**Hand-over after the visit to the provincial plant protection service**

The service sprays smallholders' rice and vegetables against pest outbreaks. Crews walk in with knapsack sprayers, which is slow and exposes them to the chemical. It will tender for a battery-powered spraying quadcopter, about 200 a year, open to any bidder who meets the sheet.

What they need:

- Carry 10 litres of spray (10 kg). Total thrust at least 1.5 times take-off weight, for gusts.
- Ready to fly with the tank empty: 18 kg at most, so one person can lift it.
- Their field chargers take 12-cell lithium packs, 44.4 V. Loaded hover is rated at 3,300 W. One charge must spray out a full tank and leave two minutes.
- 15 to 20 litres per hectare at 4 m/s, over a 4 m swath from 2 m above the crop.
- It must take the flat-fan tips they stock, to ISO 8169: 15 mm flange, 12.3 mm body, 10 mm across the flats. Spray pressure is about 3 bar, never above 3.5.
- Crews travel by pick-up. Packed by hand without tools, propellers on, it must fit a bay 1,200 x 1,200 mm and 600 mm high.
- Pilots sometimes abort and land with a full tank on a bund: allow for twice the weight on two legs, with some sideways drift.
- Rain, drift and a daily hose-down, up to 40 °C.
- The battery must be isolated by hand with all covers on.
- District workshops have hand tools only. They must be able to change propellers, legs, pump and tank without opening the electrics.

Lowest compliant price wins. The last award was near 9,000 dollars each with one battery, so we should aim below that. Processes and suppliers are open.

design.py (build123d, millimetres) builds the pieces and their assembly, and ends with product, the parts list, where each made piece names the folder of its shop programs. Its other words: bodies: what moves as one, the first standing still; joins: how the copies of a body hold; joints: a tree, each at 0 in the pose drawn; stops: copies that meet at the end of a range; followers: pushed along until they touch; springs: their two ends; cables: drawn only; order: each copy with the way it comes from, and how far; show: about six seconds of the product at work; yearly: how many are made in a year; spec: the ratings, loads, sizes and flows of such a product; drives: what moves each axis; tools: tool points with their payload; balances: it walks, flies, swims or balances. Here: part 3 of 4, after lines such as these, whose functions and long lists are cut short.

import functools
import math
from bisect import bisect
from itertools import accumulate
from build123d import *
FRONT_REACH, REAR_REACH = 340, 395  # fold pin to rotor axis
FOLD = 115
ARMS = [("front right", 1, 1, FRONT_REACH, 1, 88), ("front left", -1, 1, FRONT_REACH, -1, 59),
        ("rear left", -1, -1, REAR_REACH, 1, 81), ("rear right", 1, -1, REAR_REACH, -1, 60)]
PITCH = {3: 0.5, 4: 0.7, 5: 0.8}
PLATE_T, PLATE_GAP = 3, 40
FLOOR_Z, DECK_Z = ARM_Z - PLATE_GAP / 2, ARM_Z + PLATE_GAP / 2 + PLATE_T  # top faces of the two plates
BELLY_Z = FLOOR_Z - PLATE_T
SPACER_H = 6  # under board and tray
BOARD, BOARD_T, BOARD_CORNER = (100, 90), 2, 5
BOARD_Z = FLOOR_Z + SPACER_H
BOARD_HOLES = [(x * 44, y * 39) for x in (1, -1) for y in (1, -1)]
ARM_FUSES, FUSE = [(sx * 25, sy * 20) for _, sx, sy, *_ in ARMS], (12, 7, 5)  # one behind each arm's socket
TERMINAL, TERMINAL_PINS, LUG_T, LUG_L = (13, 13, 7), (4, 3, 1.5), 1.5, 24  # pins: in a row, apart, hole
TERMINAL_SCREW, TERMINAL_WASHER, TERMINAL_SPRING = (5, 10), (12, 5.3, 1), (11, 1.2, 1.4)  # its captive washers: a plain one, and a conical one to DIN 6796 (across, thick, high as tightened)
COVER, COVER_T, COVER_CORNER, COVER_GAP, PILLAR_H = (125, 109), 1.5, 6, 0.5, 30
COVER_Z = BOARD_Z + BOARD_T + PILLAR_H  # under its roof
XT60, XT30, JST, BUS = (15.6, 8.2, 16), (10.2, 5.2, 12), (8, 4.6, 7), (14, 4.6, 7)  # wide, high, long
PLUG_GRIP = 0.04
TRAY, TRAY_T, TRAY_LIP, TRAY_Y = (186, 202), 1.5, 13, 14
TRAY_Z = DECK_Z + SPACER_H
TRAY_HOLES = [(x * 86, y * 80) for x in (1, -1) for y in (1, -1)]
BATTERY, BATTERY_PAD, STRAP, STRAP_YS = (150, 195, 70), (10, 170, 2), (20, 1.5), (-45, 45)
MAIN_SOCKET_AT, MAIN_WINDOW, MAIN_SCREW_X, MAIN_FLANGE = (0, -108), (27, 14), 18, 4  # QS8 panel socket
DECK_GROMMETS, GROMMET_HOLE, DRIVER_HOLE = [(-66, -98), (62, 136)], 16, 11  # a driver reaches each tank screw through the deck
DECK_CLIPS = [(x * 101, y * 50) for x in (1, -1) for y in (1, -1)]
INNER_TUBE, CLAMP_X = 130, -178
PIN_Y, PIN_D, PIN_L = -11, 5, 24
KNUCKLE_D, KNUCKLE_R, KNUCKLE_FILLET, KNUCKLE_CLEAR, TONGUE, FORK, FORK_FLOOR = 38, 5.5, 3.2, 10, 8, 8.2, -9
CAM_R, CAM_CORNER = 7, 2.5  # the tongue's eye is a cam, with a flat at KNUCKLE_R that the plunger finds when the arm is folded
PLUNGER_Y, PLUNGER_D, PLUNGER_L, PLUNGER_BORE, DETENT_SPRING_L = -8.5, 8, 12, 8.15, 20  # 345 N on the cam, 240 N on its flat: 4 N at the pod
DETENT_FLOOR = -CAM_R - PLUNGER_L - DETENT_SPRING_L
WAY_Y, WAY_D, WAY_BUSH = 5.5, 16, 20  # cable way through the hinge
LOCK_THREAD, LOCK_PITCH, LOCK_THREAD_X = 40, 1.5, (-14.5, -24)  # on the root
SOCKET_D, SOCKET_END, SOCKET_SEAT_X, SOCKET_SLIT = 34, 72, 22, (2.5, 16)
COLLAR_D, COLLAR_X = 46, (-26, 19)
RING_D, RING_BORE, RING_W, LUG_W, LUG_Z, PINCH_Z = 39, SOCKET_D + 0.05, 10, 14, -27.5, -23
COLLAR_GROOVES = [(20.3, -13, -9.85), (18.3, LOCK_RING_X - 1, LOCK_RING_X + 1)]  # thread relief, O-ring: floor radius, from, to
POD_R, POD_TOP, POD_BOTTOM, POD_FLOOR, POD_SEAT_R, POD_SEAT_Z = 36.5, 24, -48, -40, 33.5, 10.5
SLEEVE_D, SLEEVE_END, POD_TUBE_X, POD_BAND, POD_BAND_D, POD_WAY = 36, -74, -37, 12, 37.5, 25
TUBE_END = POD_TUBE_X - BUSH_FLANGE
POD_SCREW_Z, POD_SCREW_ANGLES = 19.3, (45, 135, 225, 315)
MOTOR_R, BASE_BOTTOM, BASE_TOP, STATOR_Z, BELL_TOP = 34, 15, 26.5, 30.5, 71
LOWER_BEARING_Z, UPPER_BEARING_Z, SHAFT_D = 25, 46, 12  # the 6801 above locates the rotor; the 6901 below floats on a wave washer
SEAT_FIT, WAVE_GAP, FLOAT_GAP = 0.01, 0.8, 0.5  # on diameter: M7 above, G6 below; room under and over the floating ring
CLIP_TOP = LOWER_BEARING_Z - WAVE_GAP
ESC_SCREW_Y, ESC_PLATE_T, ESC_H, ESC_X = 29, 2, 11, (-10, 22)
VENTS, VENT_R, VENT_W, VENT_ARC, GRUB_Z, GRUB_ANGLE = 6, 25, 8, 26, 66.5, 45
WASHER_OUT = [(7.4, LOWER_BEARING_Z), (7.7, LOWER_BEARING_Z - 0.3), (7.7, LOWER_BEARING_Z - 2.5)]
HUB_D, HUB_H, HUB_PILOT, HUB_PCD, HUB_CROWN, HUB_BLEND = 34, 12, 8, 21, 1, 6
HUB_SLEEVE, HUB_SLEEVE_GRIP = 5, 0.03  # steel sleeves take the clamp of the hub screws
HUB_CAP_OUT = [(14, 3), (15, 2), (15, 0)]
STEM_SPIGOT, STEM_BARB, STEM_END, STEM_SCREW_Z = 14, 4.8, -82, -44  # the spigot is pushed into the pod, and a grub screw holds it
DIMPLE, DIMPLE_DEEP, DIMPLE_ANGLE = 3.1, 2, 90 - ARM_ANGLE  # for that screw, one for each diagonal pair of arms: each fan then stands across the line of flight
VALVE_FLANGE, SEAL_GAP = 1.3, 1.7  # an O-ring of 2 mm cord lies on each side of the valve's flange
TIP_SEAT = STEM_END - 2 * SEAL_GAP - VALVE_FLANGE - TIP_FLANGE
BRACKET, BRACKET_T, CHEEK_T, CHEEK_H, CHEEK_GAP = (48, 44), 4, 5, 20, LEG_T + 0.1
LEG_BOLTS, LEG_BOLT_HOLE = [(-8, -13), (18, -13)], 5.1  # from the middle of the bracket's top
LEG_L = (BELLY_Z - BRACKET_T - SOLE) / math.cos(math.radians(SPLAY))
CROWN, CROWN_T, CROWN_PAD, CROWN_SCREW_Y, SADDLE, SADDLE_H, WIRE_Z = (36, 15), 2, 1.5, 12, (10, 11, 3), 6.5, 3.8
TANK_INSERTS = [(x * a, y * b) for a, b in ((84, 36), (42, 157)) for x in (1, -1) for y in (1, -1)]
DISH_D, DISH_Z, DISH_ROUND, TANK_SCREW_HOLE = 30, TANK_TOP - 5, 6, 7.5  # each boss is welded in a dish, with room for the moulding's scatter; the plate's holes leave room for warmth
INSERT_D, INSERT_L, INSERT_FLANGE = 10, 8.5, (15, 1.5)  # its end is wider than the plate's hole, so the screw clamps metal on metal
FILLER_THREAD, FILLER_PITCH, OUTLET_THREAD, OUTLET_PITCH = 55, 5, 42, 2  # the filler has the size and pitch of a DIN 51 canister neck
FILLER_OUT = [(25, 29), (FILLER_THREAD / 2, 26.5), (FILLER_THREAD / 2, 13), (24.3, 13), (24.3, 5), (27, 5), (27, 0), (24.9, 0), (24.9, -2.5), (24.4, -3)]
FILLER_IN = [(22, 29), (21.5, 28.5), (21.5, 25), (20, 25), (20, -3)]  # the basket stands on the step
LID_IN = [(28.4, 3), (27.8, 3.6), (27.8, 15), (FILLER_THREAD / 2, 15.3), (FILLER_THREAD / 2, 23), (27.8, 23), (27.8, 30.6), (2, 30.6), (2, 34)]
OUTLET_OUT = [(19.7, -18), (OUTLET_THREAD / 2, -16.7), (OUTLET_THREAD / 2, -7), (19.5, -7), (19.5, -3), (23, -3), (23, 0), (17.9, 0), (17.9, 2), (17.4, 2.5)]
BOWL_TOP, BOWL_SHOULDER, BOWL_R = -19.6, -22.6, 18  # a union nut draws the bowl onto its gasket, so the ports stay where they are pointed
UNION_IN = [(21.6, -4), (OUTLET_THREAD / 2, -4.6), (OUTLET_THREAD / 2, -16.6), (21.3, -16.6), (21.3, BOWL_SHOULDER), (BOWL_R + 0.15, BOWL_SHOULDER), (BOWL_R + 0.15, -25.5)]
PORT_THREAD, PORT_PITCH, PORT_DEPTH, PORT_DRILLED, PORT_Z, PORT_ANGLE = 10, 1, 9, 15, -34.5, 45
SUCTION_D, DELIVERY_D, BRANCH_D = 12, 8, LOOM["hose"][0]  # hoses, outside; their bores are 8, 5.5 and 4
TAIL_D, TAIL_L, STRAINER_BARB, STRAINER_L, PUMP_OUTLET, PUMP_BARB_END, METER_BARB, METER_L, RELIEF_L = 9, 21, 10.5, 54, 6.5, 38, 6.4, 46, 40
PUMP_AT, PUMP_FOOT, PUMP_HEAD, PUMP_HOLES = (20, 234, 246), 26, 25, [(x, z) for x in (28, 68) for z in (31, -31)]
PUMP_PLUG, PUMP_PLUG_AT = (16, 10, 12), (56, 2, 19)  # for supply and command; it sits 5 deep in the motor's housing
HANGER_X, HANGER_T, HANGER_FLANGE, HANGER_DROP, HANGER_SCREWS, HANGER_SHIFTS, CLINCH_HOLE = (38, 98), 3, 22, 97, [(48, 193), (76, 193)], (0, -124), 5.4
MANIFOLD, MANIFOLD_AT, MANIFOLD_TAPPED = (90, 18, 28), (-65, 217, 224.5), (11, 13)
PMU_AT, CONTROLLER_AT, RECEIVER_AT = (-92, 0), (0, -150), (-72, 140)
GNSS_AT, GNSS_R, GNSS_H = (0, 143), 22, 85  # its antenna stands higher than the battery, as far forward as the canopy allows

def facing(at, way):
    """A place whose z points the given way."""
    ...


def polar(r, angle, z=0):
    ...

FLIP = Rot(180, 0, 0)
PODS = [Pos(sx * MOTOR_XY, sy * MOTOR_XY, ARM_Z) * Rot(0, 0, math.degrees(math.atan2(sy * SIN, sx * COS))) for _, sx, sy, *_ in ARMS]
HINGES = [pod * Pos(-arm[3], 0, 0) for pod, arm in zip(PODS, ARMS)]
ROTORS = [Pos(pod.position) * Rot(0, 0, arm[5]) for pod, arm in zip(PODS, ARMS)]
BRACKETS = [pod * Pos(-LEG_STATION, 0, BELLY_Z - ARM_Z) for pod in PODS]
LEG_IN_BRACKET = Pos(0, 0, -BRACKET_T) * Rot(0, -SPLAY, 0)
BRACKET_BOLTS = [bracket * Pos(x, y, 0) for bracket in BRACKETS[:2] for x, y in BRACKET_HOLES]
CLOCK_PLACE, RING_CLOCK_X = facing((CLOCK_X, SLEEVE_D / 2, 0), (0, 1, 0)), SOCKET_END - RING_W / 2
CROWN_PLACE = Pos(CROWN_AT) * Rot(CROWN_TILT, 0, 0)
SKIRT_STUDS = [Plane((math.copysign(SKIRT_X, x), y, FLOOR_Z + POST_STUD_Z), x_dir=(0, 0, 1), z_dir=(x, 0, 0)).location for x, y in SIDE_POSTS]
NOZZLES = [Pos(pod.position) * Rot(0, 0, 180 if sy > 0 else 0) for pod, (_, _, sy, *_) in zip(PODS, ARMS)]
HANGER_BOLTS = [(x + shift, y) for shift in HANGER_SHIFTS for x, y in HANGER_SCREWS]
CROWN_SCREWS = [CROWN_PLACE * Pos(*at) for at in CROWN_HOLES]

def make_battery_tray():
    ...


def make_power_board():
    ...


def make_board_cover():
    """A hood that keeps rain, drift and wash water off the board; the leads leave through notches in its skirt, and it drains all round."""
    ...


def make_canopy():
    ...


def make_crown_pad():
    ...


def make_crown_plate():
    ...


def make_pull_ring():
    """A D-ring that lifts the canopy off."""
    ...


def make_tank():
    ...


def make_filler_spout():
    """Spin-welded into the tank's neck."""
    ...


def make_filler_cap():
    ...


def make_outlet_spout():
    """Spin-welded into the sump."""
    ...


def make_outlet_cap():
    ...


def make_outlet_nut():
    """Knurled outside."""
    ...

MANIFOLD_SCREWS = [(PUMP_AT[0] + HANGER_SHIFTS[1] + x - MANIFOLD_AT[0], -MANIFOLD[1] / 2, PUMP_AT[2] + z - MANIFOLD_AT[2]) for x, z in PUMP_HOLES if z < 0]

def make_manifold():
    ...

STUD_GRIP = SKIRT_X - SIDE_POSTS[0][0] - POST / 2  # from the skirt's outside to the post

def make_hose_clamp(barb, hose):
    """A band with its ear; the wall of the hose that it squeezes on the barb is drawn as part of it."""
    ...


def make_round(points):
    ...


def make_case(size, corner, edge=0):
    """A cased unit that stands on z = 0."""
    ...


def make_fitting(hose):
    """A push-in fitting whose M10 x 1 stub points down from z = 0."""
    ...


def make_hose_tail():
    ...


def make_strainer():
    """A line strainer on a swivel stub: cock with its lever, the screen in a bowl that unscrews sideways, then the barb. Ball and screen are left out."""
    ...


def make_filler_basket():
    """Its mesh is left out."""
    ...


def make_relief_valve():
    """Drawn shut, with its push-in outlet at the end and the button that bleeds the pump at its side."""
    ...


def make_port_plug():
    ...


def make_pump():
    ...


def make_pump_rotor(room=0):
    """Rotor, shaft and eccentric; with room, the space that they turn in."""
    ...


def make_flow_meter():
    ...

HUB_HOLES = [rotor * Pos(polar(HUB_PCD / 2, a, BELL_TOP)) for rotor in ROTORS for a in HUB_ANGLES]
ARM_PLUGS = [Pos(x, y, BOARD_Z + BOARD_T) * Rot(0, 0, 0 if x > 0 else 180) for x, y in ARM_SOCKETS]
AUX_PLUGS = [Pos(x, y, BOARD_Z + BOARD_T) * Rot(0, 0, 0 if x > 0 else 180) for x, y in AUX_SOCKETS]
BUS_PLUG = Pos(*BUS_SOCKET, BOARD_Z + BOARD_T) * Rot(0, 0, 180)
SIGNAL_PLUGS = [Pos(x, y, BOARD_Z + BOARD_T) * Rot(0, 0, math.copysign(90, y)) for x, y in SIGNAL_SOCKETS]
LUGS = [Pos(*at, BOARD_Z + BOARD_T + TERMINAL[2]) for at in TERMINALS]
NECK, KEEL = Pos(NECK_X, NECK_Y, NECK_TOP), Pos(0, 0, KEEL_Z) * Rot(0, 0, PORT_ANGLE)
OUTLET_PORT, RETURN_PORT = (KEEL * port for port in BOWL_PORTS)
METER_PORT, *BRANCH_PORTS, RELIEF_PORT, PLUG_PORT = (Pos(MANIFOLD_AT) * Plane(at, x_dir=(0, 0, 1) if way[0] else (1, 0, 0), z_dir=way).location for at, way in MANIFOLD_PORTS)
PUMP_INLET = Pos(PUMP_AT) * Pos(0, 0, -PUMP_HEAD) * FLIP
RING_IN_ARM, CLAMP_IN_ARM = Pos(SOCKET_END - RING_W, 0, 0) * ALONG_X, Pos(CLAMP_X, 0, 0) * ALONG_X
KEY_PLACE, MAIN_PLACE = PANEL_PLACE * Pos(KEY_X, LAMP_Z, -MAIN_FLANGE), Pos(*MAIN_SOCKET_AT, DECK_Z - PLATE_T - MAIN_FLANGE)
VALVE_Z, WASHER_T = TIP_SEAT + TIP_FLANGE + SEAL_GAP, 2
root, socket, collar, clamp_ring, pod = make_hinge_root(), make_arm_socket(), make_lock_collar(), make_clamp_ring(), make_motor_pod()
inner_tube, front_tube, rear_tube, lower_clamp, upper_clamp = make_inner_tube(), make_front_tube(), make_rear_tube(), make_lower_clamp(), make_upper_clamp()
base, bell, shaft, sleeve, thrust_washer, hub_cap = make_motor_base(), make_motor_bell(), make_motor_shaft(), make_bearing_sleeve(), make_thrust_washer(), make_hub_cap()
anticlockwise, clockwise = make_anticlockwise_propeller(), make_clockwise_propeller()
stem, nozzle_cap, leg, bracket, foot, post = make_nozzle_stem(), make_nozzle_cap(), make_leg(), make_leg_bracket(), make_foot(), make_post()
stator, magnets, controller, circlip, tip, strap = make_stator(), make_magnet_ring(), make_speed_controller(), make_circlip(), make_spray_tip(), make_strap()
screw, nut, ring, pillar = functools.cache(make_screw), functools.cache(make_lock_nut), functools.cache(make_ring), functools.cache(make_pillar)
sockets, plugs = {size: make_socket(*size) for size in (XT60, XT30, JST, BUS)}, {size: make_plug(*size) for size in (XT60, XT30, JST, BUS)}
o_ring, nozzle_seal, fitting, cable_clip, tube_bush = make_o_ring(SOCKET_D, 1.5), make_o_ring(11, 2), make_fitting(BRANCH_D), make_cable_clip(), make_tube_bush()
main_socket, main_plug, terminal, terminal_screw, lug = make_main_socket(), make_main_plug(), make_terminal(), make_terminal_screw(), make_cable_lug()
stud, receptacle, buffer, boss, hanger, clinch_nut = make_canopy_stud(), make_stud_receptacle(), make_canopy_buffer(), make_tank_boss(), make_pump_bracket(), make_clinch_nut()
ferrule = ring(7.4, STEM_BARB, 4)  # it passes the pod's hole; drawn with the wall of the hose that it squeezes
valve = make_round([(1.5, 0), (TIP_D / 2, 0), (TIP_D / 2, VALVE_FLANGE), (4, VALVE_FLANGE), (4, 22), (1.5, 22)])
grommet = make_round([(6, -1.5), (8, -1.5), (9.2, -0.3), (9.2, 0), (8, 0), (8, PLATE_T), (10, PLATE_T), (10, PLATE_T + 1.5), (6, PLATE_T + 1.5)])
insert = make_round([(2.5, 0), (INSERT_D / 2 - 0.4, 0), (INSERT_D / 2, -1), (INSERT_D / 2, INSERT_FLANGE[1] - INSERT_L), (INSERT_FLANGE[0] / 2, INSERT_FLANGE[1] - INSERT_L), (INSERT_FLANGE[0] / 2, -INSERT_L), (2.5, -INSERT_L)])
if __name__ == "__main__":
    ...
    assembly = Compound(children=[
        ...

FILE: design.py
        *[hinge * socket for hinge in HINGES],  # Arm socket
        *[hinge * facing((x, WAY_Y, 0), (1, 0, 0)) * ring(WAY_D - 0.05, WAY_D - 1, WAY_BUSH) for x in (FORK_FLOOR - 0.5 - WAY_BUSH, 0.2) for hinge in HINGES],  # Cable bush
        *[hinge * collar for hinge in HINGES],  # Lock collar
        *[hinge * RING_IN_ARM * clamp_ring for hinge in HINGES],  # Clamp ring
        *[hinge * facing((SOCKET_END - RING_W / 2, LUG_W / 2, PINCH_Z), (0, 1, 0)) * screw("cap", 3, 14) for hinge in HINGES],  # Pinch screw
        *[at * facing((SLEEVE_END + POD_BAND / 2, LUG_W / 2, PINCH_Z), (0, 1, 0)) * screw("cap", 3, 14) for at in PODS],  # Pinch screw
        *[hinge * Pos(SOCKET_SEAT_X, 0, 0) * front_tube for hinge in HINGES[:2]],  # Front tube
        *[hinge * Pos(SOCKET_SEAT_X, 0, 0) * rear_tube for hinge in HINGES[2:]],  # Rear tube
        *[at * pod for at in PODS[:2]],  # Red pod
        *[at * pod for at in PODS[2:]],  # Black pod
        *[at * facing(polar(POD_R - 0.04, a, POD_SCREW_Z), polar(1, a)) * screw("sunk", 3, 10) for at in PODS for a in POD_SCREW_ANGLES],  # Motor screw
        *[at * CLOCK_PLACE * screw("button", 3, 5) for at in PODS],  # Clocking screw
        *[hinge * facing((RING_CLOCK_X, RING_D / 2, 0), (0, 1, 0)) * screw("button", 3, 6) for hinge in HINGES],  # Inner clocking screw
        *[at * base for at in PODS],  # Motor base
        *[at * Pos(0, 0, STATOR_Z) * stator for at in PODS],  # Stator
        *[at * Pos(0, 0, UPPER_BEARING_Z) * ring(21, 15.4, 5) for at in PODS],  # Upper bearing outer
        *[at * Pos(0, 0, UPPER_BEARING_Z) * ring(14.9, SHAFT_D, 5) for at in PODS],  # Upper bearing inner
        *[at * Pos(0, 0, LOWER_BEARING_Z) * ring(24, 16.4, 6) for at in PODS],  # Lower bearing outer
        *[at * Pos(0, 0, LOWER_BEARING_Z) * ring(15.8, SHAFT_D, 6) for at in PODS],  # Lower bearing inner
        *[at * Pos(0, 0, CLIP_TOP) * ring(23.6, 19.5, WAVE_GAP) for at in PODS],  # Wave washer
        *[at * Pos(0, 0, CLIP_TOP - 1.2) * circlip for at in PODS],  # Circlip
        *[at * Pos(0, 0, POD_SEAT_Z) * controller for at in PODS],  # Speed controller
        *[at * Pos(0, y, POD_SEAT_Z + ESC_PLATE_T) * screw("button", 3, 8) for at in PODS for y in (ESC_SCREW_Y, -ESC_SCREW_Y)],  # Controller screw
        *[at * bell for at in ROTORS],  # Motor bell
        *[at * magnets for at in ROTORS],  # Magnet ring
        *[at * shaft for at in ROTORS],  # Motor shaft
        *[at * facing(polar(13, GRUB_ANGLE, GRUB_Z), polar(1, GRUB_ANGLE)) * screw("grub", 3, 8) for at in ROTORS],  # Grub screw
        *[at * sleeve for at in ROTORS],  # Bearing sleeve
        *[at * thrust_washer for at in ROTORS],  # Thrust washer
        *[at * Pos(0, 0, WASHER_OUT[-1][1]) * FLIP * screw("button", 4, 10) for at in ROTORS],  # Thrust screw
        *[at * Pos(0, 0, BELL_TOP + HUB_H / 2) * anticlockwise for at in ROTORS[0::2]],  # Anticlockwise propeller
        *[at * Pos(0, 0, BELL_TOP + HUB_H / 2) * clockwise for at in ROTORS[1::2]],  # Clockwise propeller
        *[at * Pos(0, 0, BELL_TOP + HUB_H) * hub_cap for at in ROTORS[0::2]],  # Bright hub cap
        *[at * Pos(0, 0, BELL_TOP + HUB_H) * hub_cap for at in ROTORS[1::2]],  # Black hub cap
        *[at * ring(HUB_SLEEVE, 3.2, HUB_H) for at in HUB_HOLES],  # Hub sleeve
        *[at * Pos(0, 0, HUB_H + HUB_CAP_OUT[0][1] - 0.04) * screw("sunk", 3, 22) for at in HUB_HOLES],  # Hub screw
        *[at * stem for at in NOZZLES],  # Nozzle stem
        *[at * facing((0, STEM_SPIGOT / 2 - DIMPLE_DEEP + 12, STEM_SCREW_Z), (0, 1, 0)) * screw("grub", 3, 12) for at in PODS],  # Stem screw
        *[at * Pos(0, 0, -36.6) * ferrule for at in PODS],  # Hose ferrule
        *[at * Pos(0, 0, z - SEAL_GAP / 2) * nozzle_seal for z in (STEM_END, VALVE_Z) for at in PODS],  # Nozzle seal
        *[at * Pos(0, 0, VALVE_Z) * valve for at in PODS],  # Anti-drip valve
        *[at * Pos(0, 0, TIP_SEAT) * tip for at in NOZZLES],  # Spray tip
        *[at * nozzle_cap for at in NOZZLES],  # Nozzle cap
        *[at * bracket for at in BRACKETS],  # Leg bracket
        *[at * FLIP * Pos(0, 0, BRACKET_T) * screw("button", 4, 14) for at in BRACKET_BOLTS],  # Bracket bolt
        *[at * Pos(0, 0, PLATE_T) * nut(4) for at in BRACKET_BOLTS],  # Bracket nut
        *[at * LEG_IN_BRACKET * Rot(90, 0, 0) * leg for at in BRACKETS],  # Leg
        *[at * facing((x, CHEEK_GAP / 2 + CHEEK_T, z), (0, 1, 0)) * screw("button", 5, 25) for at in BRACKETS for x, z in LEG_BOLTS],  # Leg bolt
        *[at * facing((x, -CHEEK_GAP / 2 - CHEEK_T, z), (0, -1, 0)) * nut(5) for at in BRACKETS for x, z in LEG_BOLTS],  # Leg nut
        *[at * LEG_IN_BRACKET * Pos(0, 0, -LEG_L) * foot for at in BRACKETS],  # Foot
        make_tank(),  # Tank-1
        *[Pos(x, y, BELLY_Z) * insert for x, y in TANK_INSERTS],  # Tank insert
        *[Pos(x, y, DISH_Z) * boss for x, y in TANK_INSERTS],  # Tank boss
        *[Pos(x, y, FLOOR_Z) * ring(15, 5.3, WASHER_T) for x, y in TANK_INSERTS],  # Tank washer
        *[Pos(x, y, FLOOR_Z + WASHER_T) * screw("button", 5, 12) for x, y in TANK_INSERTS],  # Tank screw
        NECK * make_filler_spout(),  # Filler spout-1
        NECK * Pos(0, 0, FILLER_IN[2][1]) * make_filler_basket(),  # Filler basket-1
        NECK * make_filler_cap(),  # Filler cap-1
        NECK * Pos(0, 0, LID_IN[-2][1] - 2) * ring(55.8, 43, 2),  # Cap gasket-1
        NECK * Pos(0, 0, LID_IN[-2][1]) * make_round([(0.6, -1.5), (4, -1.5), (4, 0), (2, 0), (2, 3.4), (3.5, 3.4), (3, 4.2), (0.6, 4.2)]),  # Vent valve-1
        KEEL * make_outlet_spout(),  # Outlet spout-1
        KEEL * make_outlet_cap(),  # Outlet cap-1
        KEEL * make_outlet_nut(),  # Outlet nut-1
        KEEL * Pos(0, 0, BOWL_TOP) * ring(39.5, 30, 2),  # Outlet gasket-1
        RETURN_PORT * make_fitting(DELIVERY_D),  # Inlet fitting-1
        OUTLET_PORT * make_strainer(),  # Strainer-1
        OUTLET_PORT * Pos(0, 0, STRAINER_L - 7) * make_hose_clamp(STRAINER_BARB, SUCTION_D + 1.5),  # Suction clamp-1
        *[Pos(shift, 0, 0) * hanger for shift in HANGER_SHIFTS],  # Pump bracket
        *[Pos(x, y, FLOOR_Z) * screw("button", 4, 10) for x, y in HANGER_BOLTS],  # Hanger bolt
        *[Pos(x, y, BELLY_Z - HANGER_T) * FLIP * clinch_nut for x, y in HANGER_BOLTS],  # Hanger nut
        Pos(PUMP_AT) * make_pump(),  # Pump-1
        Pos(PUMP_AT) * Pos(0, 2, 0) * make_pump_rotor(),  # Pump rotor-1
        Pos(PUMP_AT) * Pos(PUMP_PLUG_AT) * make_case((PUMP_PLUG[0] + PLUG_GRIP, PUMP_PLUG[1] + PLUG_GRIP, PUMP_PLUG[2]), 1),  # Pump plug-1
        *[Pos(PUMP_AT) * facing((x, -PUMP_FOOT - HANGER_T, z), (0, -1, 0)) * screw("button", 4, 8) for x, z in PUMP_HOLES],  # Pump screw
        PUMP_INLET * make_hose_tail(),  # Hose tail-1
        PUMP_INLET * Pos(0, 0, 12) * make_hose_clamp(TAIL_D, SUCTION_D),  # Tail clamp-1
        Pos(PUMP_AT) * Pos(0, 0, PUMP_BARB_END - 6) * Rot(0, 0, 90) * make_hose_clamp(PUMP_OUTLET, DELIVERY_D),  # Delivery clamp-1
        Pos(MANIFOLD_AT) * make_manifold(),  # Manifold-1
        METER_PORT * make_flow_meter(),  # Flow meter-1
        METER_PORT * Pos(0, 0, METER_L - 6) * Rot(0, 0, 90) * make_hose_clamp(METER_BARB, DELIVERY_D),  # Meter clamp-1
        *[port * fitting for port in BRANCH_PORTS],  # Hose fitting
        RELIEF_PORT * make_relief_valve(),  # Relief valve-1
        PLUG_PORT * make_port_plug(),  # Gallery plug-1
        *[Pos(MANIFOLD_AT) * facing(at, (0, -1, 0)) * Pos(0, 0, HANGER_T) * screw("button", 4, 12) for at in MANIFOLD_SCREWS],  # Manifold bolt
        Pos(0, 0, BOARD_Z) * make_power_board(),  # Power board-1
        *[Pos(x, y, BOARD_Z + BOARD_T) * make_case(FUSE, 1) for x, y in ARM_FUSES],  # Arm fuse
        *[Pos(x, y, FLOOR_Z) * pillar(SPACER_H) for x, y in BOARD_HOLES],  # Board spacer
        *[Pos(x, y, BELLY_Z) * FLIP * screw("button", 3, 16) for x, y in BOARD_HOLES],  # Board bolt
        *[Pos(x, y, BOARD_Z + BOARD_T) * pillar(PILLAR_H) for x, y in BOARD_HOLES],  # Board pillar
        Pos(0, 0, COVER_Z) * make_board_cover(),  # Board cover-1
        *[Pos(x, y, COVER_Z + COVER_T) * screw("button", 3, 8) for x, y in BOARD_HOLES],  # Cover screw
        *[at * sockets[XT60] for at in ARM_PLUGS],  # Arm power socket
        *[at * plugs[XT60] for at in ARM_PLUGS],  # Arm power plug
        *[at * sockets[XT30] for at in AUX_PLUGS],  # Small power socket
        *[at * plugs[XT30] for at in AUX_PLUGS],  # Small power plug
        *[at * sockets[JST] for at in SIGNAL_PLUGS],  # Signal socket
        *[at * plugs[JST] for at in SIGNAL_PLUGS],  # Signal plug
        BUS_PLUG * sockets[BUS],  # Bus socket-1
        BUS_PLUG * plugs[BUS],  # Bus plug-1
        *[at * Pos(0, 0, -TERMINAL[2]) * terminal for at in LUGS],  # Board terminal
        *[at * lug for at in LUGS],  # Cable lug
        *[at * Pos(0, 0, LUG_T) * terminal_screw for at in LUGS],  # Terminal screw
        Pos(*PMU_AT, FLOOR_Z) * make_case((28, 42, 13), 3, 1),  # Power module-1
        Pos(*CONTROLLER_AT, DECK_Z) * make_case((72, 48, 18), 4, 1.5),  # Flight controller-1
        Pos(*RECEIVER_AT, DECK_Z) * make_case((30, 44, 13), 3, 1),  # Radio receiver-1
        Pos(*GNSS_AT, DECK_Z) * make_round([(0, 0), (18, 0), (18, 2), (5, 4), (5, GNSS_H - 14), (GNSS_R, GNSS_H - 13), (GNSS_R, GNSS_H - 6), (GNSS_R - 6, GNSS_H, -6), (0, GNSS_H)]),  # Satellite receiver-1
        *[Pos(x, y, DECK_Z - PLATE_T) * grommet for x, y in DECK_GROMMETS],  # Grommet
        *[Pos(x, y, DECK_Z) * cable_clip for x, y in DECK_CLIPS],  # Cable clip
        MAIN_PLACE * main_socket,  # Main socket-1
        MAIN_PLACE * main_plug,  # Main plug-1
        *[Pos(x * MAIN_SCREW_X, MAIN_SOCKET_AT[1], DECK_Z) * screw("button", 3, 8) for x in (1, -1)],  # Socket bolt
        Pos(0, TRAY_Y, TRAY_Z) * make_battery_tray(),  # Battery tray-1
        *[Pos(x, y + TRAY_Y, DECK_Z) * pillar(SPACER_H) for x, y in TRAY_HOLES],  # Tray spacer
        *[Pos(x, y + TRAY_Y, DECK_Z - PLATE_T) * FLIP * screw("button", 3, 16) for x, y in TRAY_HOLES],  # Tray bolt
        *[Pos(x, y + TRAY_Y, TRAY_Z + TRAY_T) * nut(3) for x, y in TRAY_HOLES],  # Tray nut
        *[Pos(x * (BATTERY[0] / 2 - 7), TRAY_Y, TRAY_Z + TRAY_T) * make_case(BATTERY_PAD, 2) for x in (1, -1)],  # Battery pad
        Pos(0, TRAY_Y, TRAY_Z + TRAY_T + BATTERY_PAD[2]) * make_case(BATTERY, 8, 6),  # Battery-1
        *[Pos(0, TRAY_Y + y, TRAY_Z) * strap for y in STRAP_YS],  # Battery strap
        make_canopy(),  # Canopy-1
        *[at * buffer for at in SKIRT_STUDS],  # Canopy buffer
        *[at * stud for at in SKIRT_STUDS],  # Canopy stud
        *[at * Pos(0, 0, -STUD_GRIP) * receptacle for at in SKIRT_STUDS],  # Stud receptacle
        CROWN_PLACE * Pos(0, 0, -0.4) * make_crown_pad(),  # Crown pad-1
        CROWN_PLACE * Pos(0, 0, CROWN_PAD - 0.4) * make_crown_plate(),  # Crown plate-1
        CROWN_PLACE * Pos(0, 0, CROWN_PAD - 0.4 + WIRE_Z) * make_pull_ring(),  # Pull ring-1
        *[at * Pos(0, 0, CROWN_PAD - 0.4 + CROWN_T) * screw("button", 3, 12) for at in CROWN_SCREWS],  # Crown bolt
        *[at * Pos(0, 0, -CROWN_T - 1.4) * ring(8, 3.2, 1.5) for at in CROWN_SCREWS],  # Sealing washer
        *[at * Pos(0, 0, -CROWN_T - 1.4) * FLIP * nut(3) for at in CROWN_SCREWS],  # Crown nut
    ])


# ---------------------------------------------------------------- the product
def copies(name, first, last=None):
    """copies("Post", 6) is all six; copies("Post", 5, 6) the last two."""
    return [f"{name}-{k}" for k in (range(first, last + 1) if last else range(1, first + 1))]


def point(place, *at):
    return [round(v, 2) for v in (place * Pos(*at)).position]


def heading(place, *way):
    return [round(v, 4) for v in ((place * Pos(*way)).position - place.position).normalized()]


def made(folder, material, finish, **more):
    return {"folder": folder, "material": material, "finish": finish, **more}


def bought(name, finish, material, grams, **more):
    return {"bought": name, "finish": finish, "material": material, "grams": grams, **more}


def thread(male, d, pitch, start, end):
    return {"male": male, "d": d, "pitch": pitch, "from": list(start), "to": list(end)}


def put(names, way, travel, **more):
    return {"put": [names] if isinstance(names, str) else names, "from": list(way), "travel": travel, **more}


ABOVE, BELOW, WORLD = (0, 0, 1), (0, 0, -1), Location()
ALLOY, SHEET, STAINLESS, ACETAL = "aluminium 6061-T6", "aluminium 5052-H32", "stainless steel 303", "acetal (POM)"
HARD_ALLOY, POD_ALLOY, RING_WIRE, EPDM, NYLON = "aluminium 7075-T6", "aluminium A356", "stainless spring steel 301", "rubber EPDM", "PA6-GF30"
BLACK, PLASTIC, WHITE, RUBBER = "black anodised", "black plastic", "white plastic", "black rubber"
MOTOR = "frameless outrunner motor 6018, 24N28P, 125 rpm/V, for 12S to 14S, 61 V 45 A"
PUMP = "diaphragm pump with brushless motor and controller for 12S to 14S, 44 to 61 V 60 W, 5 L/min, 3.5 bar, IP67, with sealed 4-pin socket"
TUBE = "roll-wrapped carbon fibre tube 30 x 27 x {}, with an insulating outer ply of glass, cut{} and its edges sealed to order"
MAIN_NUTS = [thread(False, 3, PITCH[3], (x, 0, 0), (x, 0, MAIN_FLANGE)) for x in (MAIN_SCREW_X, -MAIN_SCREW_X)]
PORT = [thread(True, PORT_THREAD, PORT_PITCH, (0, 0, 0), (0, 0, -7))]
UNSCREWED = (SOCKET_END - RING_W - COLLAR_X[1]) / LOCK_PITCH * 360
# where the propellers are turned to let one arm fold by itself
STOWED = {"front right": {"front right rotor": 90, "rear right rotor": 45}, "front left": {}, "rear left": {"rear left rotor": 85, "front left rotor": 45}, "rear right": {"rear right rotor": 10}}

pieces = {
    "Lower plate": made("lower_plate", HARD_ALLOY, BLACK), "Upper plate": made("upper_plate", HARD_ALLOY, BLACK), "Post": made("post", ALLOY, BLACK),
    "Rear panel": made("rear_panel", SHEET, BLACK), "Battery tray": made("battery_tray", SHEET, BLACK), "Pump bracket": made("pump_bracket", SHEET, BLACK),
    "Board cover": made("board_cover", "PA12", PLASTIC),
    "Hinge root": made("hinge_root", ALLOY, BLACK, threads=[thread(True, LOCK_THREAD, LOCK_PITCH, *[(x, 0, 0) for x in LOCK_THREAD_X])]),
    "Arm socket": made("arm_socket", HARD_ALLOY, BLACK),
    "Detent spring": bought("die spring 8 x 4, 25 free, 69 N/mm, 20 fitted", "brown paint", "spring steel", 4), "Detent plunger": {"bought": "ISO2338 8x12", "finish": "stainless steel"},
    "Lock collar": made("lock_collar", ALLOY, BLACK, threads=[thread(False, LOCK_THREAD, LOCK_PITCH, (COLLAR_X[0], 0, 0), (COLLAR_GROOVES[0][1], 0, 0))]),
    "Clamp ring": made("clamp_ring", ALLOY, BLACK), "Lower clamp": made("lower_clamp", ALLOY, BLACK), "Upper clamp": made("upper_clamp", ALLOY, BLACK),
    "Inner tube": bought(TUBE.format(INNER_TUBE, ""), "#1c1c20 plastic", "carbon fibre", 27),
    "Front tube": bought(TUBE.format(FRONT_REACH + TUBE_END - SOCKET_SEAT_X, ", drilled in line"), "#1c1c20 plastic", "carbon fibre", 59),
    "Rear tube": bought(TUBE.format(REAR_REACH + TUBE_END - SOCKET_SEAT_X, ", drilled in line"), "#1c1c20 plastic", "carbon fibre", 70),
    "Red pod": made("motor_pod", POD_ALLOY, "#b5101e paint"), "Black pod": made("motor_pod", POD_ALLOY, "black paint"),
    "Motor base": made("motor_base", ALLOY, BLACK), "Motor bell": made("motor_bell", ALLOY, BLACK),
    "Motor shaft": made("motor_shaft", STAINLESS, "stainless steel"), "Bearing sleeve": made("bearing_sleeve", ALLOY, "aluminium"),
    "Thrust washer": made("thrust_washer", STAINLESS, "stainless steel"),
    "Stator": bought(MOTOR, "copper", "copper", 265), "Magnet ring": bought(MOTOR, "black paint", "steel", 104),
    "Upper bearing outer": {"bought": "BEARING 6801"}, "Upper bearing inner": {"bought": "BEARING 6801"},
    "Lower bearing outer": {"bought": "BEARING 6901"}, "Lower bearing inner": {"bought": "BEARING 6901"},
    "Circlip": bought("internal retaining clip DIN 472 24 x 1.2", "stainless steel", "stainless spring steel 301", 1.5, flexible=True),
    "Wave washer": bought("bearing preload wave washer 23.6 x 19.5, 1.8 free, 40 N at 0.8", "stainless steel", RING_WIRE, 0.3),
    "Speed controller": bought("potted field-oriented speed controller for 12S to 14S, 61 V 80 A, 100 V switches, current limit, with heat plate and bullet sockets", PLASTIC, "epoxy", 62),
    "Hub sleeve": bought("knurled compression limiter 5 x 3.2 x 12, stainless", "stainless steel", STAINLESS, 1.1),
    "Anticlockwise propeller": made("anticlockwise_propeller", NYLON, "#1f2636 plastic"), "Clockwise propeller": made("clockwise_propeller", NYLON, "#1f2636 plastic"),
    "Bright hub cap": made("hub_cap", ALLOY, "aluminium"), "Black hub cap": made("hub_cap", ALLOY, BLACK),
    "Nozzle stem": made("nozzle_stem", ACETAL, PLASTIC), "Nozzle cap": made("nozzle_cap", ACETAL, PLASTIC),
    "Nozzle seal": bought("O-ring 11 x 2, FKM, 50 Shore", RUBBER, "rubber FKM", 0.2),
    "Anti-drip valve": bought("anti-drip check valve cartridge, 0.5 bar, FKM seat", "blue plastic", "PP", 2),
    "Spray tip": bought("flat-fan spray tip 110-01 to ISO 8169, stainless", "stainless steel", "stainless steel 316", 5),
    "Leg": made("leg", HARD_ALLOY, BLACK), "Leg bracket": made("leg_bracket", ALLOY, BLACK), "Foot": made("foot", EPDM, RUBBER),
    "Canopy": made("canopy", "ASA", "#f5143c plastic"), "Crown pad": made("crown_pad", EPDM, RUBBER),
    "Crown plate": made("crown_plate", ALLOY, "aluminium"), "Pull ring": made("pull_ring", RING_WIRE, "stainless steel"),
    "Canopy buffer": bought("retaining grommet for a 4 mm quarter-turn stud, 8 mm hole, EPDM", RUBBER, EPDM, 0.5), "Sealing washer": bought("EPDM washer 8 x 3.2 x 1.5", RUBBER, EPDM, 0.1),
    "Tank": made("tank", "HDPE", "#e9e7e2 plastic"), "Tank boss": made("tank_boss", "HDPE", WHITE),

    "Tank insert": bought("knurled brass insert M5 with 15 mm flange, 10 x 8.5, fitted from behind", "brass", "brass C360", 5.5, threads=[thread(False, 5, PITCH[5], (0, 0, 0), (0, 0, -INSERT_L))]),
    "Tank washer": bought("thick washer DIN 7349, 15 x 5.3 x 2", "stainless steel", "stainless steel 304", 2.4),
    "Filler spout": made("filler_spout", "HDPE", WHITE, threads=[thread(True, FILLER_THREAD, FILLER_PITCH, (0, 0, FILLER_OUT[0][1]), (0, 0, FILLER_OUT[2][1]))]),
    "Filler cap": made("filler_cap", "PP", WHITE, threads=[thread(False, FILLER_THREAD, FILLER_PITCH, (0, 0, LID_IN[2][1]), (0, 0, LID_IN[4][1]))]),
    "Filler basket": bought("filler strainer basket 42 x 32, 30 mesh", WHITE, "PP", 3),
    "Outlet spout": made("outlet_spout", "HDPE", WHITE, threads=[thread(True, OUTLET_THREAD, OUTLET_PITCH, (0, 0, OUTLET_OUT[0][1]), (0, 0, OUTLET_OUT[2][1]))]),
    "Outlet cap": made("outlet_cap", "PP", WHITE), "Outlet gasket": bought("flat gasket 39.5 x 30 x 2, EPDM", RUBBER, EPDM, 1.2),
    "Outlet nut": made("outlet_nut", "PP", WHITE, threads=[thread(False, OUTLET_THREAD, OUTLET_PITCH, (0, 0, UNION_IN[0][1]), (0, 0, UNION_IN[2][1]))]),
    "Cap gasket": bought("flat gasket 55.8 x 43 x 2, EPDM", RUBBER, EPDM, 2.5), "Vent valve": bought("silicone vent valve for a 4 mm hole", WHITE, "silicone", 0.2),
    "Strainer": bought("line strainer with shut-off cock and screw-off bowl, 80 mesh, M10 x 1 swivel stub with O-ring", PLASTIC, "PP", 19, threads=PORT),
    "Relief valve": bought("relief and bleed valve M10 x 1 with O-ring, opens at 3.2 bar, 5 L/min at 3.5 bar, outlet for 8 mm hose", PLASTIC, ACETAL, 14, threads=PORT),
    "Gallery plug": bought("screw plug M10 x 1 with O-ring", PLASTIC, ACETAL, 1.3, threads=PORT),
    "Hose tail": bought("hose tail M10 x 1 with O-ring, for hose of 8 mm bore", PLASTIC, ACETAL, 3, threads=PORT),
    "Inlet fitting": bought("push-in fitting M10 x 1 with O-ring, for 8 mm hose", "blue plastic", ACETAL, 4, threads=PORT),
    "Hose fitting": bought("push-in fitting M10 x 1 with O-ring, for 6 mm hose", "blue plastic", ACETAL, 3, threads=PORT),
    **{name: bought(size, "stainless steel", "stainless steel 304", grams) for name, size, grams in (
        ("Tail clamp", "spring band hose clamp 12 mm", 2), ("Suction clamp", "spring band hose clamp 13.5 mm", 2), ("Delivery clamp", "one-ear hose clamp 8.7 mm", 1),
        ("Meter clamp", "one-ear hose clamp 8.7 mm", 1))},
    "Hose ferrule": bought("crimp ferrule for 6 mm hose, stainless", "stainless steel", "stainless steel 304", 0.3),
    "Manifold": made("manifold", ACETAL, PLASTIC),
    "Pump": bought(PUMP, PLASTIC, "PA6", 300, threads=[thread(False, 4, 0.7, (x, -PUMP_FOOT, z), (x, 7 - PUMP_FOOT, z)) for x, z in PUMP_HOLES]
                   + [thread(False, PORT_THREAD, PORT_PITCH, (0, 0, -PUMP_HEAD), (0, 0, PORT_DEPTH - PUMP_HEAD))]),
    "Pump rotor": bought(PUMP, "steel", "steel", 88), "Flow meter": bought("turbine flow meter with empty-tank signal, 5 V, 0.3 to 6 L/min, M10 x 1 stub with O-ring", WHITE, "PA6", 20, threads=PORT),
    "Pump plug": bought("sealed 4-pin plug 5 A, 61 V, IP67, for supply and command", PLASTIC, "PA6", 4),
    "Power board": made("power_board", "FR4", "black"), "Arm fuse": bought("surface-mounted fuse 50 A, 75 V DC", WHITE, "PA6", 1.5),
    "Arm power socket": bought("XT60PW socket 60 A", "yellow plastic", "PA6", 5), "Arm power plug": bought("XT60 plug 60 A", "yellow plastic", "PA6", 4),
    "Small power socket": bought("XT30PW socket 15 A", "yellow plastic", "PA6", 2), "Small power plug": bought("XT30 plug 15 A", "yellow plastic", "PA6", 1),
    "Signal socket": bought("JST PH socket, 2 pins", WHITE, "PA6", 0.3), "Signal plug": bought("JST PH plug, 2 pins", WHITE, "PA6", 0.2),
    "Bus socket": bought("JST PH socket, 5 pins", WHITE, "PA6", 0.5), "Bus plug": bought("JST PH plug, 5 pins", WHITE, "PA6", 0.3),
    "Board terminal": bought("solder-in screw terminal M5, 16 pins, 180 A", "tin", "brass C360", 9, threads=[thread(False, 5, PITCH[5], (0, 0, 0), (0, 0, TERMINAL[2]))]),
    "Cable lug": bought("crimped cable lug 10 mm2, M5, sleeved", "tin", "copper", 5),
    "Terminal screw": bought("button head socket screw M5 x 10 with captive conical spring washer (DIN 6796, 1.55 free) and plain washer, stainless", "stainless steel", "stainless steel 304", 4,
                             threads=[thread(True, 5, PITCH[5], (0, 0, 0), (0, 0, TERMINAL_WASHER[2] + TERMINAL_SPRING[2] - TERMINAL_SCREW[1]))]),
    "Main socket": bought("QS8 panel socket 150 A, 300 A peak", PLASTIC, "PA6", 20, threads=MAIN_NUTS), "Main plug": bought("QS8 plug 150 A, 300 A peak", PLASTIC, "PA6", 17),
    "Key socket": bought("QS8 panel socket 150 A, 300 A peak", PLASTIC, "PA6", 20, threads=MAIN_NUTS), "Loop key": bought("QS8-S anti-spark loop plug 150 A, 300 A peak", PLASTIC, "PA6", 24),
    "Battery": bought("lithium polymer battery 12S 44.4 V 16 Ah 20C with 125 A slow fuse, protection and thermistor", "#3a3f48 plastic", "PVC", 4300),
    "Battery strap": bought("webbing strap 20 mm with buckle", "black fabric", "fabric", 18, flexible=True),
    "Power module": bought("power module 100 V to 5 V 3 A with voltage sensor and fuse", PLASTIC, "ABS", 42),
    "Flight controller": bought("flight controller 5 V 3 W with inertial unit and barometer", "grey paint", "aluminium", 87),
    "Radio receiver": bought("radio receiver 2.4 GHz 5 V", PLASTIC, "ABS", 22), "Satellite receiver": bought("satellite receiver with compass on its stand, 5 V", PLASTIC, "ABS", 58),
    "Status lamp": bought("status lamp module 5 V 1 W", "#ffd0d0 plastic", "PC", 12), "Grommet": bought("push-in grommet for a 16 mm hole in 3 mm plate, 12 bore", RUBBER, EPDM, 1),
    "Cable bush": bought("nylon cable bush 16 x 15 x 20", PLASTIC, "PA6", 0.5), "Battery pad": bought("self-adhesive rubber strip 10 x 170 x 2", RUBBER, EPDM, 4),
    "Tube bush": bought("slit multi-hole cable grommet for 30 x 27 tube, EPDM", RUBBER, EPDM, 6), "Cable clip": bought("self-adhesive nylon cable clip, 11 wide", PLASTIC, "PA6", 0.5),
    "Canopy stud": bought("captive quarter-turn stud 4 mm with knurled head", "#f5143c paint", STAINLESS, 3.5),
    "Stud receptacle": bought("press-in receptacle 8 x 10 for a 4 mm quarter-turn stud", "stainless steel", STAINLESS, 1.8),
    **{name: bought(f"hexagon spacer M3 x {high}, aluminium, tapped through", "aluminium", ALLOY, round(0.05 * high, 1), threads=[thread(False, 3, PITCH[3], (0, 0, 0), (0, 0, high))])
       for name, high in (("Board spacer", SPACER_H), ("Tray spacer", SPACER_H), ("Board pillar", PILLAR_H))},
    "Hinge pin": {"bought": "ISO2338 5x24", "finish": "stainless steel"}, "Collar O-ring": {"bought": "ORING 34x1.5"},
    **{name: {"bought": size, "finish": "stainless steel"} for name, size in {
        "Post screw": "ISO7380 M3x8", "Panel screw": "ISO7380 M3x8", "Root screw": "ISO7380 M4x12", "Long root screw": "ISO7380 M4x16", "Clamp bolt": "ISO4762 M3x30",
        "Clamp screw": "ISO7380 M3x8", "Pinch screw": "ISO4762 M3x14", "Motor screw": "ISO10642 M3x10", "Controller screw": "ISO7380 M3x8", "Grub screw": "ISO4026 M3x8",
        "Thrust screw": "ISO7380 M4x10", "Hub screw": "ISO10642 M3x22", "Bracket bolt": "ISO7380 M4x14", "Bracket nut": "ISO10511 M4", "Leg bolt": "ISO7380 M5x25", "Leg nut": "ISO7040 M5",
        "Tank screw": "ISO7380 M5x12", "Hanger bolt": "ISO7380 M4x10", "Hanger nut": "CLINCH M4", "Pump screw": "ISO7380 M4x8", "Stem screw": "ISO4026 M3x12",
        "Manifold bolt": "ISO7380 M4x12", "Board bolt": "ISO7380 M3x16", "Cover screw": "ISO7380 M3x8", "Socket bolt": "ISO7380 M3x8",
        "Tray bolt": "ISO7380 M3x16", "Tray nut": "ISO10511 M3", "Key bolt": "ISO7380 M3x6", "Crown bolt": "ISO7380 M3x12",
        "Crown nut": "ISO10511 M3", "Clocking screw": "ISO7380 M3x5", "Inner clocking screw": "ISO7380 M3x6"}.items()},
}

bodies = {"frame": ["Lower plate-1"], "pump shaft": ["Pump rotor-1"], "filler cap": ["Filler cap-1", "Cap gasket-1", "Vent valve-1"]}
joints = [{"name": "pump", "type": "hinge", "on": "frame", "moves": "pump shaft", "at": point(Pos(PUMP_AT), 60, 2, 0), "axis": [1, 0, 0]},
          {"name": "filler", "type": "screw", "on": "frame", "moves": "filler cap", "at": point(NECK, 0, 0, 0), "axis": [0, 0, 1], "pitch": FILLER_PITCH,
           "range": [0, 3 * 360], "comes_out": True}]
drives = [{"joint": "pump", "by": ["Pump-1", "Pump rotor-1"], "rated": 0.15, "peak": 0.3, "speed": 18000}]
joins = [["Filler spout-1", "Tank-1", "weld"], ["Outlet spout-1", "Tank-1", "weld"], ["Vent valve-1", "Filler cap-1", "snap"], ["Pull ring-1", "Crown plate-1", "linked"], ["Status lamp-1", "Rear panel-1", "glue"],
         *[join for k in range(1, 9) for join in ([f"Tank boss-{k}", "Tank-1", "weld"], [f"Tank insert-{k}", f"Tank boss-{k}", "press"])],
         ["Filler basket-1", "Filler spout-1", "rests"], *[[f"Hanger nut-{k}", f"Pump bracket-{(k + 1) // 2}", "press"] for k in range(1, 5)],
         *[[name, "Power board-1", "solder"] for name in copies("Board terminal", 2) + copies("Arm fuse", 4)],
         ["Cap gasket-1", "Filler cap-1", "press"],  # it lies in a groove behind the thread
         ["Power module-1", "Lower plate-1", "glue"],  # foam tape
         *[[name, "Lower plate-1", "glue"] for name in copies("Tank washer", 8)],  # a dab of silicone keeps it there when its screw is out, and lets it slide
         *[[name, "Upper plate-1", "glue"] for name in ("Flight controller-1", "Radio receiver-1", "Satellite receiver-1", *copies("Cable clip", 4))],  # foam tape
         ["Main plug-1", "Main socket-1", "press"], ["Pump plug-1", "Pump-1", "press"], ["Loop key-1", "Key socket-1", "press"],  # all plugs hold by their sprung contacts
         *[[name, "Battery-1", "tie"] for name in copies("Battery strap", 2)],  # buckled
         *[[name, barb, "clamp"] for name, barb in (("Tail clamp-1", "Hose tail-1"), ("Suction clamp-1", "Strainer-1"), ("Delivery clamp-1", "Pump-1"), ("Meter clamp-1", "Flow meter-1"))],
         *[[name, "Upper plate-1", "snap"] for name in copies("Grommet", 2)],
         *[join for k in range(1, 5) for join in ([f"Canopy buffer-{k}", "Canopy-1", "snap"], [f"Stud receptacle-{k}", f"Post-{k}", "press"], [f"Canopy stud-{k}", f"Stud receptacle-{k}", "snap"])],
         *[[name, "Battery tray-1", "glue"] for name in copies("Battery pad", 2)]]
CONNECTORS = [(f"{name} socket-{k}", f"{name} plug-{k}", place) for name, places in (("Arm power", ARM_PLUGS), ("Small power", AUX_PLUGS), ("Signal", SIGNAL_PLUGS), ("Bus", [BUS_PLUG]))
              for k, place in enumerate(places, 1)]
for fixed, plug, _ in CONNECTORS:
    joins += [[fixed, "Power board-1", "solder"], [plug, fixed, "press"]]
stops, followers, springs, order, last_steps, leg_steps = [], [], [], [], [], []

for k, ((name, sx, sy, reach, sense, _), at, hinge, turned, mount) in enumerate(zip(ARMS, PODS, HINGES, ROTORS, BRACKETS), 1):
    own = lambda *names: [f"{n}-{k}" for n in names]
    twin, out, inward, left = (k - 1) % 2 + 1, heading(at, 1, 0, 0), heading(at, -1, 0, 0), heading(at, 0, 1, 0)
    tube, housing = (f"Front tube-{twin}", f"Red pod-{twin}") if sy > 0 else (f"Rear tube-{twin}", f"Black pod-{twin}")
    propeller, cap = (f"{n}-{(k + 1) // 2}" for n in (("Anticlockwise propeller", "Bright hub cap") if sense > 0 else ("Clockwise propeller", "Black hub cap")))
    motor_screws, hub_screws, controller_screws = copies("Motor screw", 4 * k - 3, 4 * k), copies("Hub screw", 4 * k - 3, 4 * k), copies("Controller screw", 2 * k - 1, 2 * k)
    hub_sleeves = copies("Hub sleeve", 4 * k - 3, 4 * k)
    bodies[f"{name} arm"] = [tube, housing, *motor_screws, *controller_screws, *[f"{n}-{k + 4}" for n in ("Pinch screw", "Cable bush", "Nozzle seal", "Tube bush")],
                             *own("Arm socket", "Clamp ring", "Pinch screw", "Clocking screw", "Inner clocking screw", "Motor base", "Stator", "Upper bearing outer", "Lower bearing outer", "Wave washer", "Circlip",
                                  "Speed controller", "Nozzle stem", "Stem screw", "Hose ferrule", "Nozzle seal", "Anti-drip valve", "Spray tip", "Nozzle cap")]
    bodies[f"{name} collar"], bodies[f"{name} plunger"] = own("Lock collar", "Collar O-ring"), own("Detent plunger")
    bodies[f"{name} rotor"] = [propeller, cap, *hub_screws, *hub_sleeves, *own("Motor bell", "Magnet ring", "Motor shaft", "Grub screw", "Bearing sleeve", "Thrust washer", "Thrust screw", "Upper bearing inner", "Lower bearing inner")]
    joints += [{"name": f"{name} fold", "type": "hinge", "on": "frame", "moves": f"{name} arm", "at": point(hinge, 0, PIN_Y, 0), "axis": [0, 0, -1], "range": [0, FOLD],
                "after": {f"{name} lock": UNSCREWED, **STOWED[name]}, "holds_by": own("Detent plunger", "Arm socket")},
               {"name": f"{name} lock", "type": "screw", "on": f"{name} arm", "moves": f"{name} collar", "at": point(hinge, 0, 0, 0), "axis": out, "pitch": LOCK_PITCH, "range": [0, UNSCREWED]},
               {"name": f"{name} detent", "type": "slide", "on": "frame", "moves": f"{name} plunger", "at": point(hinge, -CAM_R, PLUNGER_Y, 0), "axis": out, "range": [0, CAM_R - KNUCKLE_R]},
               {"name": f"{name} rotor", "type": "hinge", "on": f"{name} arm", "moves": f"{name} rotor", "at": point(at, 0, 0, STATOR_Z), "axis": [0, 0, sense]}]
    stops += [{"joint": f"{name} fold", "at": angle, "between": own("Arm socket", "Hinge root")} for angle in (0, FOLD)]
    stops += [{"joint": f"{name} lock", "at": 0, "between": own("Lock collar", "Arm socket")}, {"joint": f"{name} lock", "at": UNSCREWED, "between": own("Lock collar", "Clamp ring")}]
    followers += [{"joint": f"{name} detent", "between": own("Detent plunger", "Arm socket"), "toward": 1}]
    springs += [{"copy": f"Detent spring-{k}", "from": ["frame", point(hinge, DETENT_FLOOR, PLUNGER_Y, 0)], "to": [f"{name} plunger", point(hinge, -CAM_R - PLUNGER_L, PLUNGER_Y, 0)]}]
    drives += [{"joint": f"{name} rotor", "by": own("Stator", "Magnet ring"), "rated": 2, "peak": 3.3, "speed": 28800}]  # 62 N of thrust at 3750 rpm and 1.8 N m; 103 N at 4800 rpm and 2.9 N m
    joins += [own("Inner tube", "Hinge root") + ["glue"], own("Hinge pin", "Hinge root") + ["press"], [tube, f"Arm socket-{k}", "glue"], own("Clamp ring", "Arm socket") + ["clamp"],
              [housing, tube, "clamp"], own("Stator", "Motor base") + ["glue"], own("Magnet ring", "Motor bell") + ["glue"], own("Motor shaft", "Motor bell") + ["press"],
              own("Upper bearing outer", "Motor base") + ["press"],  # a light fit, bedded in retaining compound
              own("Nozzle cap", "Nozzle stem") + ["snap"], *[[sleeve_name, propeller, "press"] for sleeve_name in hub_sleeves],
              own("Circlip", "Motor base") + ["snap"], own("Foot", "Leg") + ["press"], own("Hose ferrule", "Nozzle stem") + ["crimp"],
              own("Cable bush", "Hinge root") + ["glue"], [f"Cable bush-{k + 4}", f"Arm socket-{k}", "glue"], own("Tube bush", "Inner tube") + ["press"], [f"Tube bush-{k + 4}", tube, "press"],
              own("Thrust screw", "Motor shaft") + ["glue"], *[[screw_name, f"Motor bell-{k}", "glue"] for screw_name in (f"Grub screw-{k}", *hub_screws)]]
    order += [
        {"group": f"{name} bell", "steps": [{"put": own("Motor bell")}, put(own("Motor shaft"), BELOW, 35), put(own("Grub screw"), heading(turned, *polar(1, GRUB_ANGLE)), 14), put(own("Magnet ring"), BELOW, 10)]},
        {"group": f"{name} motor", "steps": [
            {"put": own("Motor base")}, put(own("Upper bearing outer", "Upper bearing inner"), BELOW, 40), put(own("Bearing sleeve"), BELOW, 35),
            put(own("Lower bearing outer", "Lower bearing inner"), BELOW, 20), put(own("Wave washer"), BELOW, 12), put(own("Circlip"), BELOW, 12), put(own("Stator"), ABOVE, 30),
            put(f"@{name} bell", ABOVE, 35), put(own("Thrust washer"), BELOW, 12), put(own("Thrust screw"), BELOW, 20)]},
        {"group": f"{name} stem", "steps": [{"put": own("Nozzle stem")}, put(own("Hose ferrule"), ABOVE, 12)]},
        {"group": f"{name} tip", "steps": [{"put": own("Nozzle cap")}, put(own("Spray tip"), ABOVE, 30), put(f"Nozzle seal-{k + 4}", ABOVE, 20), put(own("Anti-drip valve"), ABOVE, 20), put(own("Nozzle seal"), ABOVE, 25)]},
        {"group": f"{name} collar", "steps": [{"put": own("Lock collar")}, put(own("Collar O-ring"), out, 10)]},
        {"group": f"{name} propeller", "steps": [{"put": [propeller]}, put(hub_sleeves, ABOVE, 15)]},
        # the loom is drawn through with its bushes as the boom grows, and the hose is crimped on the stem below the pod
        {"group": f"{name} boom", "steps": [
            {"put": own("Hinge root")}, put(own("Inner tube"), inward, 55), put(own("Tube bush"), inward, 12), put(own("Cable bush"), out, 40),
            put(own("Detent spring"), out, 50), put(own("Detent plunger"), out, 30), put(own("Arm socket"), out, 15), put(own("Hinge pin"), ABOVE, 35), put(f"Cable bush-{k + 4}", out, 80),
            put(f"@{name} collar", out, 105), put(own("Clamp ring"), out, 15), put(tube, out, 55), put(own("Inner clocking screw"), left, 12), put(own("Pinch screw"), left, 25),
            put(f"Tube bush-{k + 4}", out, 12), put(housing, out, 45), put(own("Clocking screw"), left, 12), put(f"Pinch screw-{k + 4}", left, 25),
            put(f"@{name} stem", BELOW, 25), put(own("Stem screw"), left, 20), put(f"@{name} tip", BELOW, 30, turn={"at": point(at, 0, 0, 0), "axis": [0, 0, -1], "angle": 90}),
            put(own("Speed controller"), ABOVE, 30), put(controller_screws, ABOVE, 25), put(f"@{name} motor", ABOVE, 30),
            *[put(screw_name, heading(at, *polar(1, a)), 15) for screw_name, a in zip(motor_screws, POD_SCREW_ANGLES)]]}]
    down_the_leg = heading(mount * LEG_IN_BRACKET, 0, 0, -1)
    leg_steps += [put(own("Leg"), BELOW, 25), put(copies("Leg bolt", 2 * k - 1, 2 * k), left, 30), put(copies("Leg nut", 2 * k - 1, 2 * k), heading(at, 0, -1, 0), 12), put(own("Foot"), down_the_leg, 45)]
    last_steps += [put(f"@{name} propeller", ABOVE, 25), put(cap, ABOVE, 10), put(hub_screws, ABOVE, 25)]

OUTWARD = [heading(at, *ABOVE) for at in SKIRT_STUDS]
order += [
    {"group": "pump", "steps": [{"put": ["Pump-1", "Pump rotor-1"]}, put("Hose tail-1", BELOW, 15), put("Tail clamp-1", BELOW, 15), put("Delivery clamp-1", ABOVE, 15)]},
    {"group": "pump unit", "steps": [{"put": ["Pump bracket-1"]}, put(copies("Hanger nut", 2), BELOW, 8), put("@pump", (0, 1, 0), 10), put(copies("Pump screw", 4), (0, -1, 0), 12)]},
    {"group": "manifold", "steps": [{"put": ["Manifold-1"]}, put(copies("Hose fitting", 4), ABOVE, 12), put("Flow meter-1", ABOVE, 12), put("Meter clamp-1", ABOVE, 12),
                                    put("Relief valve-1", BELOW, 12), put("Gallery plug-1", (-1, 0, 0), 12)]},
    {"group": "manifold unit", "steps": [{"put": ["Pump bracket-2"]}, put(copies("Hanger nut", 3, 4), BELOW, 8), put("@manifold", (0, 1, 0), 10), put(copies("Manifold bolt", 2), (0, -1, 0), 15)]},
    {"group": "board", "steps": [{"put": ["Power board-1"]}, put([fixed for fixed, *_ in CONNECTORS] + copies("Board terminal", 2) + copies("Arm fuse", 4), ABOVE, 15)]},
    {"group": "panel", "steps": [{"put": ["Rear panel-1"]}, put(["Status lamp-1", "Key socket-1"], (0, 1, 0), 12), put(copies("Key bolt", 2), (0, -1, 0), 12)]},
    {"group": "cap", "steps": [{"put": ["Filler cap-1"]}, put("Vent valve-1", BELOW, 35), put("Cap gasket-1", BELOW, 32)]},
    *[{"group": f"boss {k}", "steps": [{"put": [f"Tank boss-{k}"]}, put(f"Tank insert-{k}", BELOW, 12)]} for k in range(1, 9)],
    {"group": "bowl", "steps": [{"put": ["Outlet cap-1"]}, put("Outlet nut-1", BELOW, 45), put("Outlet gasket-1", ABOVE, 20), put("Inlet fitting-1", heading(RETURN_PORT, *ABOVE), 15),
                                *[put(name, heading(OUTLET_PORT, *ABOVE), 15) for name in ("Strainer-1", "Suction clamp-1")]]},
    {"group": "tank", "steps": [{"put": ["Tank-1"]}, *[put(f"@boss {k}", ABOVE, 15) for k in range(1, 9)], put("Filler spout-1", ABOVE, 10), put("Outlet spout-1", BELOW, 10), put("@bowl", BELOW, 20)]},
    {"group": "deck", "steps": [{"put": ["Upper plate-1"]}, put(copies("Grommet", 2) + copies("Cable clip", 4), ABOVE, 10), put("Main socket-1", BELOW, 15), put(copies("Socket bolt", 2), ABOVE, 15),
                                put(copies("Tray bolt", 4), BELOW, 20), put(copies("Tray spacer", 4), ABOVE, 20)]},
    {"group": "canopy", "steps": [{"put": ["Canopy-1"]}, *[put(names, heading(CROWN_PLACE, *ABOVE), 20) for names in ("Crown pad-1", "Crown plate-1", copies("Crown bolt", 2))],
                                  *[put(names, heading(CROWN_PLACE, *BELOW), 15) for names in (copies("Sealing washer", 2), copies("Crown nut", 2))], {"put": ["Pull ring-1"], "in_place": "opened"},
                                  *[put(f"Canopy buffer-{k}", way, 10) for k, way in enumerate(OUTWARD, 1)]]},
    {"put": ["Lower plate-1"]}, put(copies("Post", 6), ABOVE, 20), put(copies("Post screw", 6), BELOW, 12), *[put(f"Stud receptacle-{k}", way, 15) for k, way in enumerate(OUTWARD, 1)],
    put(copies("Leg bracket", 2), BELOW, 10), put(copies("Bracket bolt", 8), BELOW, 25), put(copies("Bracket nut", 8), ABOVE, 12),
    put(copies("Board bolt", 4), BELOW, 20), put(copies("Board spacer", 4), ABOVE, 20), put("@board", ABOVE, 20), put(copies("Board pillar", 4), ABOVE, 15), put("Power module-1", ABOVE, 25),
    put(copies("Tank washer", 8), ABOVE, 10),
    put(copies("Lower clamp", 4), ABOVE, 25), put(copies("Clamp screw", 8), BELOW, 12), *[put(f"@{name} boom", ABOVE, 60) for name, *_ in ARMS],
    put(copies("Root screw", 17, 24), BELOW, 15), put(copies("Leg bracket", 3, 4), BELOW, 10), put(copies("Long root screw", 8), BELOW, 25), put(copies("Upper clamp", 4), ABOVE, 35),
    *[put(plug, heading(place, 1, 0, 0), 11) for _, plug, place in CONNECTORS], *leg_steps,
    # the main harness hangs from the deck's socket; its key socket is drawn out at the rear, and its lugs are bolted down through the hatch
    put("@deck", ABOVE, 30), put(copies("Root screw", 16) + copies("Post screw", 7, 12), ABOVE, 15), put(copies("Clamp bolt", 8), ABOVE, 35),
    put("@panel", (0, -1, 0), 20), put(copies("Panel screw", 2), (0, -1, 0), 12), put(copies("Cable lug", 2), ABOVE, 35), put(copies("Terminal screw", 2), ABOVE, 35),
    put("Board cover-1", ABOVE, 50), put(copies("Cover screw", 4), ABOVE, 15), put(["Flight controller-1", "Radio receiver-1", "Satellite receiver-1"], ABOVE, 30),
    # from here on, all comes off again for service and the airframe stays shut
    {"put": ["@tank"], "path": [[0, 0, -30], [0, -20, -260]]}, put(copies("Tank screw", 8), ABOVE, 60),
    put("@pump unit", (0, 1, 0), 30), put("@manifold unit", (0, 1, 0), 30), put(copies("Hanger bolt", 4), ABOVE, 15), put("Pump plug-1", ABOVE, 15),
    put("Battery tray-1", ABOVE, 20), put(copies("Tray nut", 4), ABOVE, 12), put(copies("Battery pad", 2), ABOVE, 20),
    put("Battery-1", ABOVE, 30), {"put": copies("Battery strap", 2), "in_place": "threaded"}, put("Main plug-1", ABOVE, 60), put("@canopy", ABOVE, 130),
    *[put(f"Canopy stud-{k}", way, 20, turn={"at": point(at, 0, 0, 0), "axis": way, "angle": 90}) for k, (at, way) in enumerate(zip(SKIRT_STUDS, OUTWARD), 1)],
    put("Filler basket-1", ABOVE, 40), put("@cap", ABOVE, 35), *last_steps, put("Loop key-1", (0, -1, 0), 15)]


# Supply rails
#   44.4 V (50.4 V full; drives and pump are 61 V parts): battery with 125 A slow fuse, QS8 plug, 8 AWG pair, bolted lugs, power board; 76 A in loaded hover, 155 A for seconds.
#       The plus lead runs through the anti-spark loop key in the rear panel: the isolator, which is reached with the canopy on.
#       Board to each speed controller: 50 A fuse, XT60 and a 12 AWG pair, 19 A in hover, 38 A peak, limited by the controller. Controller to stator: three phase leads, 45 A peak.
#       Arm and phase leads plug into the controller with bullet plugs, which are drawn as plain ends
#       Board to pump: 5 A fuse, XT30 and a sealed plug at the pump, 1.4 A. Board to power module: 2 A fuse and XT30, 0.4 A.
#   5 V, 3 A: power module to flight controller, which feeds radio receiver, satellite receiver, flow meter and status lamp by their leads.
#   Commands: flight controller, bus lead, board, one signal lead to each speed controller; one lead to the pump's controller.
#   No brakes, encoders or stop button: the radio disarms the drives, and pulling the loop key cuts them all.
# Liquid: 10 L, cock and strainer, pump, meter, manifold, four anti-drip valves and tips; 1.6 L/min at 3 bar. The relief valve returns the rest to the sump, and holds 3.5 bar at most.
#   No hose has a joint between the plates. In each outer tube the hose is a heat-set coil, braided together with the leads: it gives the slack for folding, and draws it back.
def leg_of(body, place, *stations):
    """Points of a cable on one body; each station is x, y, z and the way it runs there."""
    return [[body, point(place, *s[:3]), heading(place, *s[3:])] for s in stations]


def lead(d, finish, *stations):
    return {"d": d, "finish": finish, "through": leg_of("frame", WORLD, *stations)}
